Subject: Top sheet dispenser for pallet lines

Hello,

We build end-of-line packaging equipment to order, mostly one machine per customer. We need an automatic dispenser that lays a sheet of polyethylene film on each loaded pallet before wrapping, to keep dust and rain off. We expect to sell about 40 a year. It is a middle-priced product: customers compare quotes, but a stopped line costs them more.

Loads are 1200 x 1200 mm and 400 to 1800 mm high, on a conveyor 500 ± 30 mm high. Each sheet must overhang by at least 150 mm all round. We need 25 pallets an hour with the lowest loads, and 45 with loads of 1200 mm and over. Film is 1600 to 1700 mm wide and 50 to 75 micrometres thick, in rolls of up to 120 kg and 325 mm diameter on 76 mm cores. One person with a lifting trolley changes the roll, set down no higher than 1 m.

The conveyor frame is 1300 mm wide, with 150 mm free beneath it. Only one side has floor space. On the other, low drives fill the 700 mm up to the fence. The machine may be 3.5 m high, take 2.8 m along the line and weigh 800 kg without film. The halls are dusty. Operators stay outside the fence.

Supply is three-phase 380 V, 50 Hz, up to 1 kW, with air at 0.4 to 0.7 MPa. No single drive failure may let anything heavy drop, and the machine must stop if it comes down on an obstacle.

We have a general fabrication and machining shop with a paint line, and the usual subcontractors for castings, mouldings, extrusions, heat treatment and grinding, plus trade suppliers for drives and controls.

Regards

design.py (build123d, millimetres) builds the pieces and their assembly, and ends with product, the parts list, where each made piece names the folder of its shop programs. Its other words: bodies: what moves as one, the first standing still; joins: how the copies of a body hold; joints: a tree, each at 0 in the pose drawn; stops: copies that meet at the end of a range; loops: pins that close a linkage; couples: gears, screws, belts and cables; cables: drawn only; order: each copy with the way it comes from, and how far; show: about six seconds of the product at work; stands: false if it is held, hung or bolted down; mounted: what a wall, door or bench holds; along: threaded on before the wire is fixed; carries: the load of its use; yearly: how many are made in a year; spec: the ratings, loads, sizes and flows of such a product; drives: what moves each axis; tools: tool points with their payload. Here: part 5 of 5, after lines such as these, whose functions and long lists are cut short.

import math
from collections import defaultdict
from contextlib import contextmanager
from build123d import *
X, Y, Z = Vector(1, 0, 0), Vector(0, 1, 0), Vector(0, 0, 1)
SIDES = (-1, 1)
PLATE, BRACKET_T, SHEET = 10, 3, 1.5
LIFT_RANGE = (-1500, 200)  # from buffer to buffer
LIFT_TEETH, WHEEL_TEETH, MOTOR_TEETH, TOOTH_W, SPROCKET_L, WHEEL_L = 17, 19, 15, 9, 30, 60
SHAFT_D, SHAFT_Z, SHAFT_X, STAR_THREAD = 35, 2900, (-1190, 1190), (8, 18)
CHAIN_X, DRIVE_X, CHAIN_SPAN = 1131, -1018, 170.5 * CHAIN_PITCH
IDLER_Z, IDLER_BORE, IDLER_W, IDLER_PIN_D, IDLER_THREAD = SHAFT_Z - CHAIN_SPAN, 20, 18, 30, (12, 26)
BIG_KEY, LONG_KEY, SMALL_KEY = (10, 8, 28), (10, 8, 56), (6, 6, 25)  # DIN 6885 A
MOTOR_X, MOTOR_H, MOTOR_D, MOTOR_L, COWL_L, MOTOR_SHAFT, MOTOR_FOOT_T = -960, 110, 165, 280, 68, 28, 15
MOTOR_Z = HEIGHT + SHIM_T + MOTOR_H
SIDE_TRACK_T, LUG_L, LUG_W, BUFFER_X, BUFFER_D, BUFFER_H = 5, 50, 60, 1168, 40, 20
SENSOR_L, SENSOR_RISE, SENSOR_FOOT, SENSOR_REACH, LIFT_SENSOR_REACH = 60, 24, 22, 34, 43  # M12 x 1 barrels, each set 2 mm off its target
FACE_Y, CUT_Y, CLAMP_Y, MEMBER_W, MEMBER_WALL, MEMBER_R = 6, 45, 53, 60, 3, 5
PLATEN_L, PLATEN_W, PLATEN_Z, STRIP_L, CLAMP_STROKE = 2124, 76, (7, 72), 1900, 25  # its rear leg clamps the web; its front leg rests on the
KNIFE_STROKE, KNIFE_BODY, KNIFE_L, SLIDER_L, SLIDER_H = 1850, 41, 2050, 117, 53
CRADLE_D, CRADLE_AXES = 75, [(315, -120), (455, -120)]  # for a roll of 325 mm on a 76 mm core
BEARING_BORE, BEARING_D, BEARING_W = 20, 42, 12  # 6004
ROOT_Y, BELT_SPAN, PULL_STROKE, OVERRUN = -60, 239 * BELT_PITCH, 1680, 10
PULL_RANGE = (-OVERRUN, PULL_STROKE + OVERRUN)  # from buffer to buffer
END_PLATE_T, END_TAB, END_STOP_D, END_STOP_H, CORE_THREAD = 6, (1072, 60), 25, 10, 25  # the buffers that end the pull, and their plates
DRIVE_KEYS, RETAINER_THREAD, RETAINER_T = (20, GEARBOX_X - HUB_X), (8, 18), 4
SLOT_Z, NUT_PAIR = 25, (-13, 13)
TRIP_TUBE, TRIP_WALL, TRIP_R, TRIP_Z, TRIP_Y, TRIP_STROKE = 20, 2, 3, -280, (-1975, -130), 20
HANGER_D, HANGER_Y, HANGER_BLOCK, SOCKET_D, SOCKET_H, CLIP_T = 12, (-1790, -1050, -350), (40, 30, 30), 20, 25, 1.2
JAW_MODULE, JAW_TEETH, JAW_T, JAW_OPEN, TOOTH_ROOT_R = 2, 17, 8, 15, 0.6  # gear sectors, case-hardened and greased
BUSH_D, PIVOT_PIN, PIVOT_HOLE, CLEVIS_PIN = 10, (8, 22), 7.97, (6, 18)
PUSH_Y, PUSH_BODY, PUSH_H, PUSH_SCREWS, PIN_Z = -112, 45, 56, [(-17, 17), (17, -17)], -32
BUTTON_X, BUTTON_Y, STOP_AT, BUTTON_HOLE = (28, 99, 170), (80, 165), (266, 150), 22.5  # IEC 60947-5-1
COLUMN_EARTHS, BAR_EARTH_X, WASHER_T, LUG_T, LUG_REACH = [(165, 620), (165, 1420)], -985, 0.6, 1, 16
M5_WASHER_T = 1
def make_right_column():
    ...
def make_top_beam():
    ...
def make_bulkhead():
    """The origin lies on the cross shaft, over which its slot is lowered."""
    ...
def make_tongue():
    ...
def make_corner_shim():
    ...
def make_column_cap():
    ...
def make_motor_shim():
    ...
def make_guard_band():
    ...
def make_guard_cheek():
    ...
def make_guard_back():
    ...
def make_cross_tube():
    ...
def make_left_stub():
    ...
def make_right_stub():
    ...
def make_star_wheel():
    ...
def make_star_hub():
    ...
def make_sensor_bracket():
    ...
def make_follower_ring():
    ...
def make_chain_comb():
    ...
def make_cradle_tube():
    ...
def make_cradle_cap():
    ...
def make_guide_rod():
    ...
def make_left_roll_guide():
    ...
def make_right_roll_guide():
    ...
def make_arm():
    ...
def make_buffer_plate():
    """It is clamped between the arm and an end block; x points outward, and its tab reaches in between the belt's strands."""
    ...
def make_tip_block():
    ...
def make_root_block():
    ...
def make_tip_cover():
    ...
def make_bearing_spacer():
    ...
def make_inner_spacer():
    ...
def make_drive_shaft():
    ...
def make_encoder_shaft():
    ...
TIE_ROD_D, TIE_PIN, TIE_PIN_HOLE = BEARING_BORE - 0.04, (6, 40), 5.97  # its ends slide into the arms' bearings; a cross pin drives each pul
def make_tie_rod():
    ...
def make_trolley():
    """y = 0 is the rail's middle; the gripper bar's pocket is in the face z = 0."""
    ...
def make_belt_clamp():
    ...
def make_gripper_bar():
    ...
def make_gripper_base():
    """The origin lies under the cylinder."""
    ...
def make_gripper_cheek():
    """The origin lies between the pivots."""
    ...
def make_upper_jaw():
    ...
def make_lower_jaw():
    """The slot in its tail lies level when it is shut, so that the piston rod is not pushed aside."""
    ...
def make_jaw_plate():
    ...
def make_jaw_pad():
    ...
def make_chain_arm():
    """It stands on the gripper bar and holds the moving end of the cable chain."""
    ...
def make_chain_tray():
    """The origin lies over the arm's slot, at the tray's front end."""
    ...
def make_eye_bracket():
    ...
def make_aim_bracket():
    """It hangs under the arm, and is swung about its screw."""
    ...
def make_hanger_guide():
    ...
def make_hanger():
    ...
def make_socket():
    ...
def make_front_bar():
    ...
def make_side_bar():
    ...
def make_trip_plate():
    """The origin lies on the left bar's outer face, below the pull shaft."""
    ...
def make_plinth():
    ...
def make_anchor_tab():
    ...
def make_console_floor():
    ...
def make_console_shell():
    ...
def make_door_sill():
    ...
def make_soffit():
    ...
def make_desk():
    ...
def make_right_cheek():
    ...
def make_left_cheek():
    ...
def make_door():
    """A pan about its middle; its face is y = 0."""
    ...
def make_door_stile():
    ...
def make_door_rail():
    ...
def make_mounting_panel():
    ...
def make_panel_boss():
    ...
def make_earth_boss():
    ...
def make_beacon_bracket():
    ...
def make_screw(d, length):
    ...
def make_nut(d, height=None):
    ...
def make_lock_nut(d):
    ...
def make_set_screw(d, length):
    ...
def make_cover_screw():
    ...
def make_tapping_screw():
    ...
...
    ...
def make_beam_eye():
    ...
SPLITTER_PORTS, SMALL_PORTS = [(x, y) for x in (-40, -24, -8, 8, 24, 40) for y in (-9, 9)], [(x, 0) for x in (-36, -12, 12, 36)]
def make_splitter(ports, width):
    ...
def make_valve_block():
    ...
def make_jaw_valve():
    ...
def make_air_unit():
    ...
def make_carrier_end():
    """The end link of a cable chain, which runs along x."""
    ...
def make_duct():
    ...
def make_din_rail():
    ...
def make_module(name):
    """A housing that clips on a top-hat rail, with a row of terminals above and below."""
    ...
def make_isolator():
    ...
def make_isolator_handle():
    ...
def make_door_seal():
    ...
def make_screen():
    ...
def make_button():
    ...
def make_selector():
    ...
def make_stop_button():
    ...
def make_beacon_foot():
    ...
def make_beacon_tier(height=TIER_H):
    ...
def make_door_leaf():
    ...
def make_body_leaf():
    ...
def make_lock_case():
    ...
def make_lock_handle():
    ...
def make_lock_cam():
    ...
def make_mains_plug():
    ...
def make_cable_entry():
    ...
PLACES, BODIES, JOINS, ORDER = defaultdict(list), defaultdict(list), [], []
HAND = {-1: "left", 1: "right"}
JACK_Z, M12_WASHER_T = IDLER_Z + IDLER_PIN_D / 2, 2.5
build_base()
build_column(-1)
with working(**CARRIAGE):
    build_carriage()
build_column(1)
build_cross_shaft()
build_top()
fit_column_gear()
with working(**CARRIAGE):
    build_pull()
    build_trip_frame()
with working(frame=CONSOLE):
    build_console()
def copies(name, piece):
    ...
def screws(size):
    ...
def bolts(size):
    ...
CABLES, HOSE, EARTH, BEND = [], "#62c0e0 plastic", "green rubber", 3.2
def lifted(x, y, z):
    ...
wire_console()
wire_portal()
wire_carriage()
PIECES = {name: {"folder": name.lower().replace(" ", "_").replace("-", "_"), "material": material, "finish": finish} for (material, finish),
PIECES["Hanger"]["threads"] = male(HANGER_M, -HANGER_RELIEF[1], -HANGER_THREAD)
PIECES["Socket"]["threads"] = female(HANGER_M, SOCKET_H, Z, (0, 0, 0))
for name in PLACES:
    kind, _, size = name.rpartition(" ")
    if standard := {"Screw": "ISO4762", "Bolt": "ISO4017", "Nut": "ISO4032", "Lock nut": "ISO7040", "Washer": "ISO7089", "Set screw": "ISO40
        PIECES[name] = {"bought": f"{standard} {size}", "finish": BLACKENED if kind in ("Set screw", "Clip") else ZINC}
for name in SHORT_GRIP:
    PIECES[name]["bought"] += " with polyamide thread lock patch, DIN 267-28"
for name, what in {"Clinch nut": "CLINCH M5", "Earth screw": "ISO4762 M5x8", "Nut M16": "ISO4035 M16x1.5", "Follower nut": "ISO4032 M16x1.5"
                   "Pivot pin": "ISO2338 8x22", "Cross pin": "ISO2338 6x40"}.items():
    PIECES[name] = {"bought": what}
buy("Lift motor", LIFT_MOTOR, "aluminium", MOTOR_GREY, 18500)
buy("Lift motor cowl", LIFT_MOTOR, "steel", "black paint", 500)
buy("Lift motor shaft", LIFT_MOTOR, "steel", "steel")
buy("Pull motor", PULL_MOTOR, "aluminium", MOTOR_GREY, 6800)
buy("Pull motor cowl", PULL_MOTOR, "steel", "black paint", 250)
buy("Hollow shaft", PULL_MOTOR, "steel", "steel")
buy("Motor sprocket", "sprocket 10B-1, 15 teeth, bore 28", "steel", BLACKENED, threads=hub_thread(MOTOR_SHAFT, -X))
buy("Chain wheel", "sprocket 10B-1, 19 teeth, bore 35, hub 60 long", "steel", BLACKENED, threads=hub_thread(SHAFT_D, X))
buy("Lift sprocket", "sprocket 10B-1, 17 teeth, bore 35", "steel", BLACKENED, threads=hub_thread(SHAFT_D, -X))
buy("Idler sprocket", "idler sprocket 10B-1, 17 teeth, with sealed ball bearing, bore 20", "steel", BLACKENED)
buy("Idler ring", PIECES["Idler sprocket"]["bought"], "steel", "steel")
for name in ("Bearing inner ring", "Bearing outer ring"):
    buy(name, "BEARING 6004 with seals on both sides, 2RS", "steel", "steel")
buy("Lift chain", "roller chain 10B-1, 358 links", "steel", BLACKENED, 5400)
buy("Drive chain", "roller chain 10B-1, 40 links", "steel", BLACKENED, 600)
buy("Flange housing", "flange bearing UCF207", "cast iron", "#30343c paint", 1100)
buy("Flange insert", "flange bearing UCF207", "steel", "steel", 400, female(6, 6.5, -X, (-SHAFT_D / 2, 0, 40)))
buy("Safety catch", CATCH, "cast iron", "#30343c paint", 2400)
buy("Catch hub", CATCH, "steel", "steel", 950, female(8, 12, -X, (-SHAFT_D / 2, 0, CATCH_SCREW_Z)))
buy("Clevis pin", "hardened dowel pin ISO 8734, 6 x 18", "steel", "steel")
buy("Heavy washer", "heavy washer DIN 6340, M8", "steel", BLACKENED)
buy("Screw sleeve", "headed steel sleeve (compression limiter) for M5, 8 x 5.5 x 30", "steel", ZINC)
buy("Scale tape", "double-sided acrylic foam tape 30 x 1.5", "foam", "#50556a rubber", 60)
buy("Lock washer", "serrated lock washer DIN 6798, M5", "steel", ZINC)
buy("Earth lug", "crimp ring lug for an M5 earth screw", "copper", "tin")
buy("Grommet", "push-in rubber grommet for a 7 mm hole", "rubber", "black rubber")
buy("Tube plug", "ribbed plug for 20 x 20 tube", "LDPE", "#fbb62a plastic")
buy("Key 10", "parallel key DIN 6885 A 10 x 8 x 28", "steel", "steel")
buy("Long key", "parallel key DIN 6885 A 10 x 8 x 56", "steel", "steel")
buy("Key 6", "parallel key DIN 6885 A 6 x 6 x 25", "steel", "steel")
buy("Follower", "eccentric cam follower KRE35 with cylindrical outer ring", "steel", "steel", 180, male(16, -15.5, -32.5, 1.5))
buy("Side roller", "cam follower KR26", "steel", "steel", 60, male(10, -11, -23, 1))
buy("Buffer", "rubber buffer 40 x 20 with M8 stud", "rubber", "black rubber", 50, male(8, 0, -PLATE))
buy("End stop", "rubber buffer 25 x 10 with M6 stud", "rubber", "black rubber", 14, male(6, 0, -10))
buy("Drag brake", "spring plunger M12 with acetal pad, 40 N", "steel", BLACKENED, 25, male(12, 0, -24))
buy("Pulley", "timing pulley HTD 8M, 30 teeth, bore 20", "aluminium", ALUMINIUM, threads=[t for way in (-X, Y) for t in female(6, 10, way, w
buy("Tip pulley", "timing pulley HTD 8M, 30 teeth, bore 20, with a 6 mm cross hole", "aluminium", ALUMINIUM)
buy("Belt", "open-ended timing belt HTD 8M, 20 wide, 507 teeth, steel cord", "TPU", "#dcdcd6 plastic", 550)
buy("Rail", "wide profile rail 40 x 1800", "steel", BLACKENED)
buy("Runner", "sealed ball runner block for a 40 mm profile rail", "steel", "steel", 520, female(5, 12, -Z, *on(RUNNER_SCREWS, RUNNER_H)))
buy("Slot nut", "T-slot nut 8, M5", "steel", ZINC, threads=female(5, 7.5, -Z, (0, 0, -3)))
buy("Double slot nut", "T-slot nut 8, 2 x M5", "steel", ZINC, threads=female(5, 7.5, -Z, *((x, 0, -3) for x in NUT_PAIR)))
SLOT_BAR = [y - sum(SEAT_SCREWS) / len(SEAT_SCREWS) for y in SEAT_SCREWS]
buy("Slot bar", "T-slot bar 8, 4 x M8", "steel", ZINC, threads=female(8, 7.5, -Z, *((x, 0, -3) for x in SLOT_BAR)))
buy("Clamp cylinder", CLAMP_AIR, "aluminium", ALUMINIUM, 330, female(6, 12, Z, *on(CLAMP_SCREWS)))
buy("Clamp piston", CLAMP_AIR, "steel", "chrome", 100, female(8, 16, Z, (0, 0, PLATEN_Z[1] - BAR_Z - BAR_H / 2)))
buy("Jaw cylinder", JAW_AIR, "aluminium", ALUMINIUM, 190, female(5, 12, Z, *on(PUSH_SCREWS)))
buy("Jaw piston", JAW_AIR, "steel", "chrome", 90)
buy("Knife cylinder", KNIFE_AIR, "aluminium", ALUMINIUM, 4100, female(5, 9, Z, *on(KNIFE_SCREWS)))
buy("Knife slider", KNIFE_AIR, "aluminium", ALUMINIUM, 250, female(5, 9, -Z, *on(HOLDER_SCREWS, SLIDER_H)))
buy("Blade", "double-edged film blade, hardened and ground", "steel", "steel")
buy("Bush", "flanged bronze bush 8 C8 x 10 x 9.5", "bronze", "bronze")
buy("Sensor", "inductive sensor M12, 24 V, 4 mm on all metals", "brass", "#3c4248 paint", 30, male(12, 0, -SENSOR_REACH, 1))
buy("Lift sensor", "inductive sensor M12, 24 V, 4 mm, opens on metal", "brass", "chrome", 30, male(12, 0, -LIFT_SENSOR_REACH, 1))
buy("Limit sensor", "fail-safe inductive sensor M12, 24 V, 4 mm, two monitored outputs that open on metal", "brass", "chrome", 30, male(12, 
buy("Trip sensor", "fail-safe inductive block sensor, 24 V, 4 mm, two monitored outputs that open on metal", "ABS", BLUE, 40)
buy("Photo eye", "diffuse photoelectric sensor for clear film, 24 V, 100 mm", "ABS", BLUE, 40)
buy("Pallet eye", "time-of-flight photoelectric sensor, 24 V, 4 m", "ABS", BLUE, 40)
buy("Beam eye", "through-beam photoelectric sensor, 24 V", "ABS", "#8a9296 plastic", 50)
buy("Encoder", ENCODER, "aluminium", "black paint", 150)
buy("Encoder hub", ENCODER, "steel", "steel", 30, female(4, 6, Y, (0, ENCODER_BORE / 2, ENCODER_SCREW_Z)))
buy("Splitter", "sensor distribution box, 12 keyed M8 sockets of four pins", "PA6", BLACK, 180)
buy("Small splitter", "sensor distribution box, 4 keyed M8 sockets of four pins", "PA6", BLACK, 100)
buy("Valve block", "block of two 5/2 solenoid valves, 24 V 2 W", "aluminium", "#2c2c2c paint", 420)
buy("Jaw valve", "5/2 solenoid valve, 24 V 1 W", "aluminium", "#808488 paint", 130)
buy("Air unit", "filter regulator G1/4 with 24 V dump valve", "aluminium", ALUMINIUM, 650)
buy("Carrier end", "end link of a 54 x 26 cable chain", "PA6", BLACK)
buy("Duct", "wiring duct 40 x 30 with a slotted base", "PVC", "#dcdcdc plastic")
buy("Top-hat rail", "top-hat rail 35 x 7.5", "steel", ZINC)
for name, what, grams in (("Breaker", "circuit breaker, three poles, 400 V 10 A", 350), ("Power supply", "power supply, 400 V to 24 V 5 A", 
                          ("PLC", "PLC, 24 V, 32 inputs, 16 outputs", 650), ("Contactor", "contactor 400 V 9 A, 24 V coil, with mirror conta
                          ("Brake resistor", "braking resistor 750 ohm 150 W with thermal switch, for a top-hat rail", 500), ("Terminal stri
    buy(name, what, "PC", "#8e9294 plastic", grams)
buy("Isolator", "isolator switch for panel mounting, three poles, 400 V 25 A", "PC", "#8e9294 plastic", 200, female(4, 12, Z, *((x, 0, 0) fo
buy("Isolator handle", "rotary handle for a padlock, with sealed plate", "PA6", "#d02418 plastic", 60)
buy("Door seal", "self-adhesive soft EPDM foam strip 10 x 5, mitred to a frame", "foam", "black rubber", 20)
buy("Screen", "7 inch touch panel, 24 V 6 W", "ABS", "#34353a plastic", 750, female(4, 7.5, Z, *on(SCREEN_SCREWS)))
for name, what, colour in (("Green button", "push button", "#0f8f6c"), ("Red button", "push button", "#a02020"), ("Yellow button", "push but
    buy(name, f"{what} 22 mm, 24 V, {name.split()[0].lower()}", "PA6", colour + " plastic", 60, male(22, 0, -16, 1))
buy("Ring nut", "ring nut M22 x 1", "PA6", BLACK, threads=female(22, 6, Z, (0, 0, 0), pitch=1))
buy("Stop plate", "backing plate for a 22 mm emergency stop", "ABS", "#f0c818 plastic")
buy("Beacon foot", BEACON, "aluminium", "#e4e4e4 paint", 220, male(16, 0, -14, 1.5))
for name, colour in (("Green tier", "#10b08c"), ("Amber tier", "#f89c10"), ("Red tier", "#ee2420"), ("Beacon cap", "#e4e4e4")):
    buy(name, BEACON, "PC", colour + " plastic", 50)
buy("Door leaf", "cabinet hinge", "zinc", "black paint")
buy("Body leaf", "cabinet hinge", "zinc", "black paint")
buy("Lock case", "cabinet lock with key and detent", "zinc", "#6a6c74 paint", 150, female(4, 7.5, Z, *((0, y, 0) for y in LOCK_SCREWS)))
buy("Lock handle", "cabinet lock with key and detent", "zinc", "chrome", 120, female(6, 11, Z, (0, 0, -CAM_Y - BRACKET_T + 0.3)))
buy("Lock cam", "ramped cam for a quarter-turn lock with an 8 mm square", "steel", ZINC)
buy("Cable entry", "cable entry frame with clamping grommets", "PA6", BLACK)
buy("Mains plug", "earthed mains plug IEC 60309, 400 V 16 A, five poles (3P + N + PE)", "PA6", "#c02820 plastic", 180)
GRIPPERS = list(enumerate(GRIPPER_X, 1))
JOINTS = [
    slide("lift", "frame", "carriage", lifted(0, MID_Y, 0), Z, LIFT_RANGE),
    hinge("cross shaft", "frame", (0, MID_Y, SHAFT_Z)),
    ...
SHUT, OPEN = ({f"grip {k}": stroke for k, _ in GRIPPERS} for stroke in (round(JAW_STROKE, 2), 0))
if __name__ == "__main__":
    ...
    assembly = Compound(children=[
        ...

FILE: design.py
        *copies("Cradle tube", make_cradle_tube()),  # Cradle tube
        *copies("Cradle cap", make_cradle_cap()),  # Cradle cap
        *copies("Guide rod", make_guide_rod()),  # Guide rod
        *copies("Left roll guide", make_left_roll_guide()),  # Left roll guide
        *copies("Right roll guide", make_right_roll_guide()),  # Right roll guide
        *copies("Follower ring", make_follower_ring()),  # Follower ring
        *copies("Right column", make_right_column()),  # Right column
        *copies("Cross tube", make_cross_tube()),  # Cross tube
        *copies("Left stub", make_left_stub()),  # Left stub
        *copies("Right stub", make_right_stub()),  # Right stub
        *copies("Top beam", make_top_beam()),  # Top beam
        *copies("Tongue", make_tongue()),  # Tongue
        *copies("Column cap", make_column_cap()),  # Column cap
        *copies("Bulkhead", make_bulkhead()),  # Bulkhead
        *copies("Corner shim", make_corner_shim()),  # Corner shim
        *copies("Motor shim", make_motor_shim()),  # Motor shim
        *copies("Chain comb", make_chain_comb()),  # Chain comb
        *copies("Guard band", make_guard_band()),  # Guard band
        *copies("Guard cheek", make_guard_cheek()),  # Guard cheek
        *copies("Guard back", make_guard_back()),  # Guard back
        *copies("Star hub", make_star_hub()),  # Star hub
        *copies("Star wheel", make_star_wheel()),  # Star wheel
        *copies("Sensor bracket", make_sensor_bracket()),  # Sensor bracket
        *copies("Arm", make_arm()),  # Arm
        *copies("Buffer plate", make_buffer_plate()),  # Buffer plate
        *copies("Root block", make_root_block()),  # Root block
        *copies("Bearing spacer", make_bearing_spacer()),  # Bearing spacer
        *copies("Inner spacer", make_inner_spacer()),  # Inner spacer
        *copies("Tip block", make_tip_block()),  # Tip block
        *copies("Tip cover", make_tip_cover()),  # Tip cover
        *copies("Drive shaft", make_drive_shaft()),  # Drive shaft
        *copies("Encoder shaft", make_encoder_shaft()),  # Encoder shaft
        *copies("Tie rod", make_tie_rod()),  # Tie rod
        *copies("Gripper bar", make_gripper_bar()),  # Gripper bar
        *copies("Trolley", make_trolley()),  # Trolley
        *copies("Belt clamp", make_belt_clamp()),  # Belt clamp
        *copies("Gripper base", make_gripper_base()),  # Gripper base
        *copies("Gripper cheek", make_gripper_cheek()),  # Gripper cheek
        *copies("Lower jaw", make_lower_jaw()),  # Lower jaw
        *copies("Jaw plate", make_jaw_plate()),  # Jaw plate
        *copies("Jaw pad", make_jaw_pad()),  # Jaw pad
        *copies("Upper jaw", make_upper_jaw()),  # Upper jaw
        *copies("Chain arm", make_chain_arm()),  # Chain arm
        *copies("Chain tray", make_chain_tray()),  # Chain tray
        *copies("Eye bracket", make_eye_bracket()),  # Eye bracket
        *copies("Aim bracket", make_aim_bracket()),  # Aim bracket
        *copies("Hanger guide", make_hanger_guide()),  # Hanger guide
        *copies("Front bar", make_front_bar()),  # Front bar
        *copies("Side bar", make_side_bar()),  # Side bar
        *copies("Trip plate", make_trip_plate()),  # Trip plate
        *copies("Socket", make_socket()),  # Socket
        *copies("Hanger", make_hanger()),  # Hanger
        *copies("Plinth", make_plinth()),  # Plinth
        *copies("Anchor tab", make_anchor_tab()),  # Anchor tab
        *copies("Console floor", make_console_floor()),  # Console floor
        *copies("Console shell", make_console_shell()),  # Console shell
        *copies("Panel boss", make_panel_boss()),  # Panel boss
        *copies("Earth boss", make_earth_boss()),  # Earth boss
        *copies("Door sill", make_door_sill()),  # Door sill
        *copies("Door stile", make_door_stile()),  # Door stile
        *copies("Door rail", make_door_rail()),  # Door rail
        *copies("Soffit", make_soffit()),  # Soffit
        *copies("Desk", make_desk()),  # Desk
        *copies("Left cheek", make_left_cheek()),  # Left cheek
        *copies("Right cheek", make_right_cheek()),  # Right cheek
        *copies("Beacon bracket", make_beacon_bracket()),  # Beacon bracket
        *copies("Mounting panel", make_mounting_panel()),  # Mounting panel
        *copies("Door", make_door()),  # Door
        *copies("Lock cam", make_lock_cam()),  # Lock cam
        *copies("Buffer", make_buffer(BUFFER_D, BUFFER_H, 8, PLATE)),  # Buffer
        *copies("Scale tape", make_scale_tape()),  # Scale tape
        *copies("Idler ring", make_ring(IDLER_BORE, IDLER_PIN_D, IDLER_W, 0.5)),  # Idler ring
        *copies("Idler sprocket", make_idler_sprocket()),  # Idler sprocket
        *copies("Washer M12", make_ring(13, 24, M12_WASHER_T)),  # Washer M12
        *copies("Clinch nut", make_clinch_nut()),  # Clinch nut
        *copies("Knife cylinder", make_knife_cylinder()),  # Knife cylinder
        *copies("Knife slider", make_knife_slider()),  # Knife slider
        *copies("Blade", make_blade()),  # Blade
        *copies("Side roller", make_side_roller()),  # Side roller
        *copies("Washer M10", make_ring(10.5, 20, 2)),  # Washer M10
        *copies("Roller nut", make_nut(10)),  # Roller nut
        *copies("Clamp cylinder", make_clamp_cylinder()),  # Clamp cylinder
        *copies("Clamp piston", make_clamp_piston()),  # Clamp piston
        *copies("Lock washer", make_ring(5.3, 10, WASHER_T)),  # Lock washer
        *copies("Earth lug", make_earth_lug()),  # Earth lug
        *copies("Earth screw", make_screw(5, 8)),  # Earth screw
        *copies("Duct", make_duct()),  # Duct
        *copies("Valve block", make_valve_block()),  # Valve block
        *copies("Splitter", make_splitter(SPLITTER_PORTS, 38)),  # Splitter
        *copies("Small splitter", make_splitter(SMALL_PORTS, 28)),  # Small splitter
        *copies("Bearing inner ring", make_ring(BEARING_BORE, 27, BEARING_W, 0.5)),  # Bearing inner ring
        *copies("Bearing outer ring", make_ring(27.6, BEARING_D, BEARING_W, 0.5)),  # Bearing outer ring
        *copies("Drag brake", make_drag_brake()),  # Drag brake
        *copies("Follower", make_follower()),  # Follower
        *copies("Follower nut", make_nut(16, 14.8)),  # Follower nut
        *copies("Key 10", make_key(BIG_KEY)),  # Key 10
        *copies("Long key", make_key(LONG_KEY)),  # Long key
        *copies("Safety catch", make_safety_catch()),  # Safety catch
        *copies("Catch hub", make_catch_hub()),  # Catch hub
        *copies("Chain wheel", make_sprocket(WHEEL_TEETH, SHAFT_D, LONG_KEY, -1, WHEEL_L)),  # Chain wheel
        *copies("Lift sprocket", make_sprocket(LIFT_TEETH, SHAFT_D, BIG_KEY)),  # Lift sprocket
        *copies("Flange housing", make_flange_housing()),  # Flange housing
        *copies("Flange insert", make_flange_insert()),  # Flange insert
        *copies("Lock nut M12", make_lock_nut(12)),  # Lock nut M12
        *copies("Lift motor", make_lift_motor()),  # Lift motor
        *copies("Lift motor cowl", make_cowl(MOTOR_D, COWL_L)),  # Lift motor cowl
        *copies("Lift motor shaft", make_lift_motor_shaft()),  # Lift motor shaft
        *copies("Lock nut M10", make_lock_nut(10)),  # Lock nut M10
        *copies("Motor sprocket", make_sprocket(MOTOR_TEETH, MOTOR_SHAFT, (8, 7))),  # Motor sprocket
        *copies("Drive chain", make_chain(WHEEL_TEETH, MOTOR_TEETH, MOTOR_Z - SHAFT_Z)),  # Drive chain
        *copies("Lift chain", make_chain(LIFT_TEETH, LIFT_TEETH, CHAIN_SPAN)),  # Lift chain
        *copies("Sensor", make_barrel_sensor(SENSOR_REACH)),  # Sensor
        *copies("Lift sensor", make_barrel_sensor(LIFT_SENSOR_REACH)),  # Lift sensor
        *copies("Limit sensor", make_barrel_sensor(LIFT_SENSOR_REACH)),  # Limit sensor
        *copies("Air unit", make_air_unit()),  # Air unit
        *copies("Carrier end", make_carrier_end()),  # Carrier end
        *copies("Slot bar", make_slot_nut(8, SLOT_BAR)),  # Slot bar
        *copies("Double slot nut", make_slot_nut(5, NUT_PAIR)),  # Double slot nut
        *copies("Slot nut", make_slot_nut(5, [0])),  # Slot nut
        *copies("Rail", make_rail()),  # Rail
        *copies("Runner", make_runner()),  # Runner
        *copies("End stop", make_buffer(END_STOP_D, END_STOP_H, 6, 10)),  # End stop
        *copies("Cover screw", make_cover_screw()),  # Cover screw
        *copies("Key 6", make_key(SMALL_KEY)),  # Key 6
        *copies("Pull motor", make_pull_motor()),  # Pull motor
        *copies("Pull motor cowl", make_cowl(PULL_COWL_D, PULL_COWL_L)),  # Pull motor cowl
        *copies("Hollow shaft", make_hollow_shaft()),  # Hollow shaft
        *copies("Heavy washer", make_ring(8.4, 23, RETAINER_T)),  # Heavy washer
        *copies("Pulley", make_pulley()),  # Pulley
        *copies("Tip pulley", make_tip_pulley()),  # Tip pulley
        *copies("Cross pin", make_dowel(*TIE_PIN)),  # Cross pin
        *copies("Encoder", make_encoder()),  # Encoder
        *copies("Encoder hub", make_encoder_hub()),  # Encoder hub
        *copies("Washer M5", make_ring(5.3, 10, M5_WASHER_T)),  # Washer M5
        *copies("Screw sleeve", make_screw_sleeve()),  # Screw sleeve
        *copies("Lock nut M6", make_lock_nut(6)),  # Lock nut M6
        *copies("Jaw cylinder", make_jaw_cylinder()),  # Jaw cylinder
        *copies("Jaw piston", make_jaw_piston()),  # Jaw piston
        *copies("Bush", make_bush()),  # Bush
        *copies("Pivot pin", make_dowel(*PIVOT_PIN)),  # Pivot pin
        *copies("Clevis pin", make_dowel(*CLEVIS_PIN)),  # Clevis pin
        *copies("Photo eye", make_block_sensor(lens=True)),  # Photo eye
        *copies("Pallet eye", make_block_sensor(lens=True)),  # Pallet eye
        *copies("Jaw valve", make_jaw_valve()),  # Jaw valve
        *copies("Belt", make_belt()),  # Belt
        *copies("Beam eye", make_beam_eye()),  # Beam eye
        *copies("Tube plug", make_tube_plug()),  # Tube plug
        *copies("Clip 10", make_clip(10, 20, CLIP_T)),  # Clip 10
        *copies("Trip sensor", make_block_sensor(lens=False)),  # Trip sensor
        *copies("Cable entry", make_cable_entry()),  # Cable entry
        *copies("Screen", make_screen()),  # Screen
        *copies("Green button", make_button()),  # Green button
        *copies("Red button", make_button()),  # Red button
        *copies("Yellow button", make_button()),  # Yellow button
        *copies("Selector", make_selector()),  # Selector
        *copies("Key switch", make_selector()),  # Key switch
        *copies("Stop plate", make_ring(BUTTON_HOLE, 60, 1)),  # Stop plate
        *copies("Stop button", make_stop_button()),  # Stop button
        *copies("Ring nut", make_ring(22, 28, 6)),  # Ring nut
        *copies("Grommet", make_grommet()),  # Grommet
        *copies("Beacon foot", make_beacon_foot()),  # Beacon foot
        *copies("Green tier", make_beacon_tier()),  # Green tier
        *copies("Amber tier", make_beacon_tier()),  # Amber tier
        *copies("Red tier", make_beacon_tier()),  # Red tier
        *copies("Beacon cap", make_beacon_tier(16)),  # Beacon cap
        *copies("Top-hat rail", make_din_rail()),  # Top-hat rail
        *copies("Isolator", make_isolator()),  # Isolator
        *copies("Isolator handle", make_isolator_handle()),  # Isolator handle
        *copies("Breaker", make_module("Breaker")),  # Breaker
        *copies("Power supply", make_module("Power supply")),  # Power supply
        *copies("Safety relay", make_module("Safety relay")),  # Safety relay
        *copies("PLC", make_module("PLC")),  # PLC
        *copies("Contactor", make_module("Contactor")),  # Contactor
        *copies("Inverter", make_module("Inverter")),  # Inverter
        *copies("Brake rectifier", make_module("Brake rectifier")),  # Brake rectifier
        *copies("Brake resistor", make_module("Brake resistor")),  # Brake resistor
        *copies("Terminal strip", make_module("Terminal strip")),  # Terminal strip
        *copies("Door leaf", make_door_leaf()),  # Door leaf
        *copies("Body leaf", make_body_leaf()),  # Body leaf
        *copies("Tapping screw", make_tapping_screw()),  # Tapping screw
        *copies("Door seal", make_door_seal()),  # Door seal
        *copies("Lock case", make_lock_case()),  # Lock case
        *copies("Lock handle", make_lock_handle()),  # Lock handle
        *copies("Mains plug", make_mains_plug()),  # Mains plug
        *bolts("M8x16"),  # Bolt M8x16
        *bolts("M10x16"),  # Bolt M10x16
        *bolts("M10x20"),  # Bolt M10x20
        *bolts("M10x40"),  # Bolt M10x40
        *bolts("M12x25"),  # Bolt M12x25
        *bolts("M12x30"),  # Bolt M12x30
        *bolts("M12x40"),  # Bolt M12x40
        *bolts("M12x60"),  # Bolt M12x60
        *copies("Nut M5", make_nut(5)),  # Nut M5
        *copies("Nut M16", make_nut(16)),  # Nut M16
        *screws("M3x6"),  # Screw M3x6
        *screws("M4x5"),  # Screw M4x5
        *screws("M4x8"),  # Screw M4x8
        *screws("M4x16"),  # Screw M4x16
        *screws("M5x8"),  # Screw M5x8
        *screws("M5x10"),  # Screw M5x10
        *screws("M5x12"),  # Screw M5x12
        *screws("M5x16"),  # Screw M5x16
        *screws("M5x25"),  # Screw M5x25
        *screws("M5x30"),  # Screw M5x30
        *screws("M5x40"),  # Screw M5x40
        *screws("M6x12"),  # Screw M6x12
        *screws("M6x14"),  # Screw M6x14
        *screws("M6x16"),  # Screw M6x16
        *screws("M6x40"),  # Screw M6x40
        *screws("M6x120"),  # Screw M6x120
        *screws("M8x16"),  # Screw M8x16
        *screws("M8x20"),  # Screw M8x20
        *screws("M8x25"),  # Screw M8x25
        *screws("M8x30"),  # Screw M8x30
        *screws("M8x50"),  # Screw M8x50
        *screws("M8x65"),  # Screw M8x65
        *screws("M8x110"),  # Screw M8x110
        *screws("M10x25"),  # Screw M10x25
        *copies("Set screw M4x6", make_set_screw(4, 6)),  # Set screw M4x6
        *copies("Set screw M6x6", make_set_screw(6, 6)),  # Set screw M6x6
        *copies("Set screw M6x10", make_set_screw(6, 10)),  # Set screw M6x10
        *copies("Set screw M8x12", make_set_screw(8, 12)),  # Set screw M8x12
    ])

product = {
    "name": "Automatic pallet top sheet dispenser",
    "yearly": 40,
    "pieces": PIECES,
    "bodies": dict(BODIES),
    "joins": JOINS,
    "joints": JOINTS,
    "stops": [
        {"joint": "lift", "at": LIFT_RANGE[0], "between": ["Roller block-1", "Buffer-1"]},
        {"joint": "lift", "at": LIFT_RANGE[1], "between": ["Roller block-2", "Buffer-2"]},
        {"joint": "clamp", "at": 0, "between": ["Rear strip-1", "Rear table-1"]},
        {"joint": "clamp", "at": 0, "between": ["End strip-1", "Front table-1"]},
        {"joint": "clamp", "at": CLAMP_STROKE, "between": ["Clamp piston-1", "Clamp cylinder-1"]},
        *({"joint": "pull", "at": end, "between": ["Trolley-1", f"End stop-{k}"]} for k, end in enumerate(PULL_RANGE, 1)),
        *({"joint": "knife", "at": end, "between": ["Knife slider-1", "Knife cylinder-1"]} for end in (0, KNIFE_STROKE)),
        {"joint": "trip", "at": 0, "between": ["Clip 10-7", "Hanger guide-1"]},
        {"joint": "trip", "at": TRIP_STROKE, "between": ["Clip 10-1", "Hanger guide-1"]},
        *({"joint": f"grip {k}", "at": 0, "between": [f"Jaw piston-{k}", f"Jaw cylinder-{k}"]} for k, _ in GRIPPERS),
        *({"joint": f"grip {k}", "at": SHUT[f"grip {k}"], "between": [f"Jaw pad-{2 * k - 1}", f"Jaw pad-{2 * k}"]} for k, _ in GRIPPERS),
    ],
    "loops": [{"type": "slot", "between": [f"lower jaw {k}", f"jaw piston {k}"], "at": lifted(x, PUSH_Y, PIN_Z), "axis": list(X), "along": list(Y.rotate(Axis.X, -JAW_OPEN))} for k, x in GRIPPERS],

    "couples": [
        {"follows": "cross shaft", "drive": "lift", "between": ["Chain comb-1", "Lift sprocket-1"], "belt": "Lift chain-1"},
        {"follows": "right idler", "drive": "lift", "between": ["Chain comb-2", "Idler sprocket-2"], "belt": "Lift chain-2"},
        {"follows": "lift motor", "drive": "cross shaft", "between": ["Motor sprocket-1", "Chain wheel-1"], "belt": "Drive chain-1"},
        *({"follows": f"{HAND[s]} idler", "drive": "cross shaft", "between": [f"Idler sprocket-{k}", f"Lift sprocket-{k}"], "belt": f"Lift chain-{k}"} for k, s in enumerate(SIDES, 1)),
        {"follows": "pull shaft", "drive": "pull", "between": ["Belt clamp-2", "Pulley-1"], "belt": "Belt-1"},
        {"follows": "tie rod", "drive": "pull", "between": ["Belt clamp-1", "Tip pulley-1"], "belt": "Belt-1"},
        {"follows": "tie rod", "drive": "pull", "between": ["Belt clamp-3", "Tip pulley-2"], "belt": "Belt-2"},
        {"follows": "encoder shaft", "drive": "pull", "between": ["Belt clamp-4", "Pulley-2"], "belt": "Belt-2"},
        *({"follows": f"upper jaw {k}", "drive": f"lower jaw {k}", "ratio": -1, "between": [f"Upper jaw-{k}", f"Lower jaw-{k}"]} for k, _ in GRIPPERS),
    ],
    # Lift: 2.5 Nm x 100 x 19/15 at 82% on a 43 mm radius gives 6.0 kN; 14 rpm gives 50 mm/s.
    #   The catch on the cross shaft holds the carriage if chain, key or brake fails. The drive chain is slackened only with the carriage down on its buffers.
    # Pull: 1.7 Nm x 25 at 70% on a 38 mm radius gives 780 N; 56 rpm at 50 Hz, 50 rpm for 200 mm/s.
    # Air at 0.5 MPa: 400 N on a 32 mm piston (the clamp has two), 245 N on a 25 mm one. A pair of jaws shuts with 400 N x 72 / (2 x 85) = 170 N.
    "drives": [
        {"joint": "lift", "by": ["Lift motor-1", "Lift motor shaft-1"], "rated": 5500, "peak": 9000, "speed": 50, "brake": True},
        {"joint": "pull", "by": ["Pull motor-1", "Hollow shaft-1"], "rated": 700, "peak": 1050, "speed": 200},
        {"joint": "clamp", "by": ["Clamp cylinder-1", "Clamp piston-1"], "rated": 690, "peak": 800, "speed": 100},  # both cylinders together, listed under the first
        {"joint": "knife", "by": ["Knife cylinder-1", "Knife slider-1"], "rated": 200, "peak": 245, "speed": 800},
        *({"joint": f"grip {k}", "by": [f"Jaw cylinder-{k}", f"Jaw piston-{k}"], "rated": 300, "peak": 400, "speed": 100} for k, _ in GRIPPERS),
    ],
    "tools": [
        {"on": "Cradle tube-1", "at": lifted(0, (CRADLE_AXES[0][0] + CRADLE_AXES[1][0]) / 2, 67), "payload_kg": 120},  # the heaviest roll
        {"on": "Gripper bar-1", "at": lifted(0, CUT_Y, 0), "payload_kg": 0.2},  # a sheet of 1700 x 1700 x 0.075
    ],
    "carries": [{"on": ["Cradle tube-1", "Cradle tube-2"], "newtons": 1180}],
    # Supply: 380 V, three phases and earth, 16 A plug, 5 x 2.5 mm2 > terminal 2 > isolator, with its handle outside > 10 A breaker. Earth has screws of its own on the panel, the shell, the door, the left column and the carriage.
    # Drive rail: 380 V, 3 A, from the breaker through both contactors in series.
    #   Inverter-1 > lift motor, 1.1 A; brake rectifier > its brake, 0.2 A: one 7 x 1.5 mm2 cable up the left column.
    #   The brake resistor takes the 130 W that Inverter-1 gets back when a full roll is lowered.
    #   Inverter-2 > pull motor, 0.8 A: 4 x 1 mm2 through the lift's cable chain.
    # Control rail: 24 V, 5 A, from the power supply ahead of the contactors: PLC, screen, beacon, sensors and valves, 1.6 A in all.
    #   Safety relay, two channels on each input: stop button, gate (terminal 6), both trip sensors, both limit sensors and the catch's switch.
    #     It drops both contactors, each by an output of its own, and with them the brake; it also opens the dump valve.
    #     The yellow button resets it, once the contactors' mirror contacts are closed. The lift's commands pass through it.
    #     While the key is held over, it bridges a tripped frame or limit and passes only the command that leads away: up, or down from the top limit.
    #   The other buttons, the screen and the beacon are wired to the PLC; its outputs start the inverters and release the brake.
    #   Each socket of a splitter takes one lead with two signals at most, and each splitter has a trunk of its own:
    #     column, to the safety relay (terminal 5): two limit sensors, dump valve, catch;
    #     column, to the PLC (15): two end sensors, the counter on the cross shaft;
    #     carriage, to the safety relay (3): two trip sensors;
    #     carriage, to the PLC's inputs (14): three pull sensors, encoder, through-beam pair, pallet eye, two film eyes, reed switches of clamp and knife;
    #     carriage, from the PLC's outputs (7): valve block, and through the pull's cable chain the jaw valve.
    # Air: 0.5 MPa from the filter regulator, 8 mm hose to the valve block (clamp, knife), 6 mm on to the jaw valve.
    # The machine works inside the conveyor line's fence, whose gate switch is wired into the safety relay's loop
    "cables": CABLES,
    "order": ORDER,
    "show": [
        {"move": {"lift": -450}, "seconds": 1.5},
        {"move": SHUT, "seconds": 0.3},
        {"move": {"clamp": CLAMP_STROKE}, "seconds": 0.3},
        {"move": {"pull": PULL_STROKE - 60}, "seconds": 1.8},
        {"move": {"clamp": 0}, "seconds": 0.3},
        {"move": {"knife": KNIFE_STROKE}, "seconds": 0.8},
        {"move": {"pull": PULL_STROKE}, "seconds": 0.3},
        {"move": OPEN, "seconds": 0.3},
        {"move": {"lift": 0, "knife": 0, "pull": 300}, "seconds": 1.5},
        {"move": {"pull": 0}, "seconds": 0.4},
    ],
    "stands": False,
    "mounted": ["Foot-1", "Foot-2", "Foot-3", "Foot-4", "Anchor tab-1", "Anchor tab-2"],
    "spec": {"grams": 680000, "size": [None, None, 3174], "volts": 380, "watts": 1000},
}
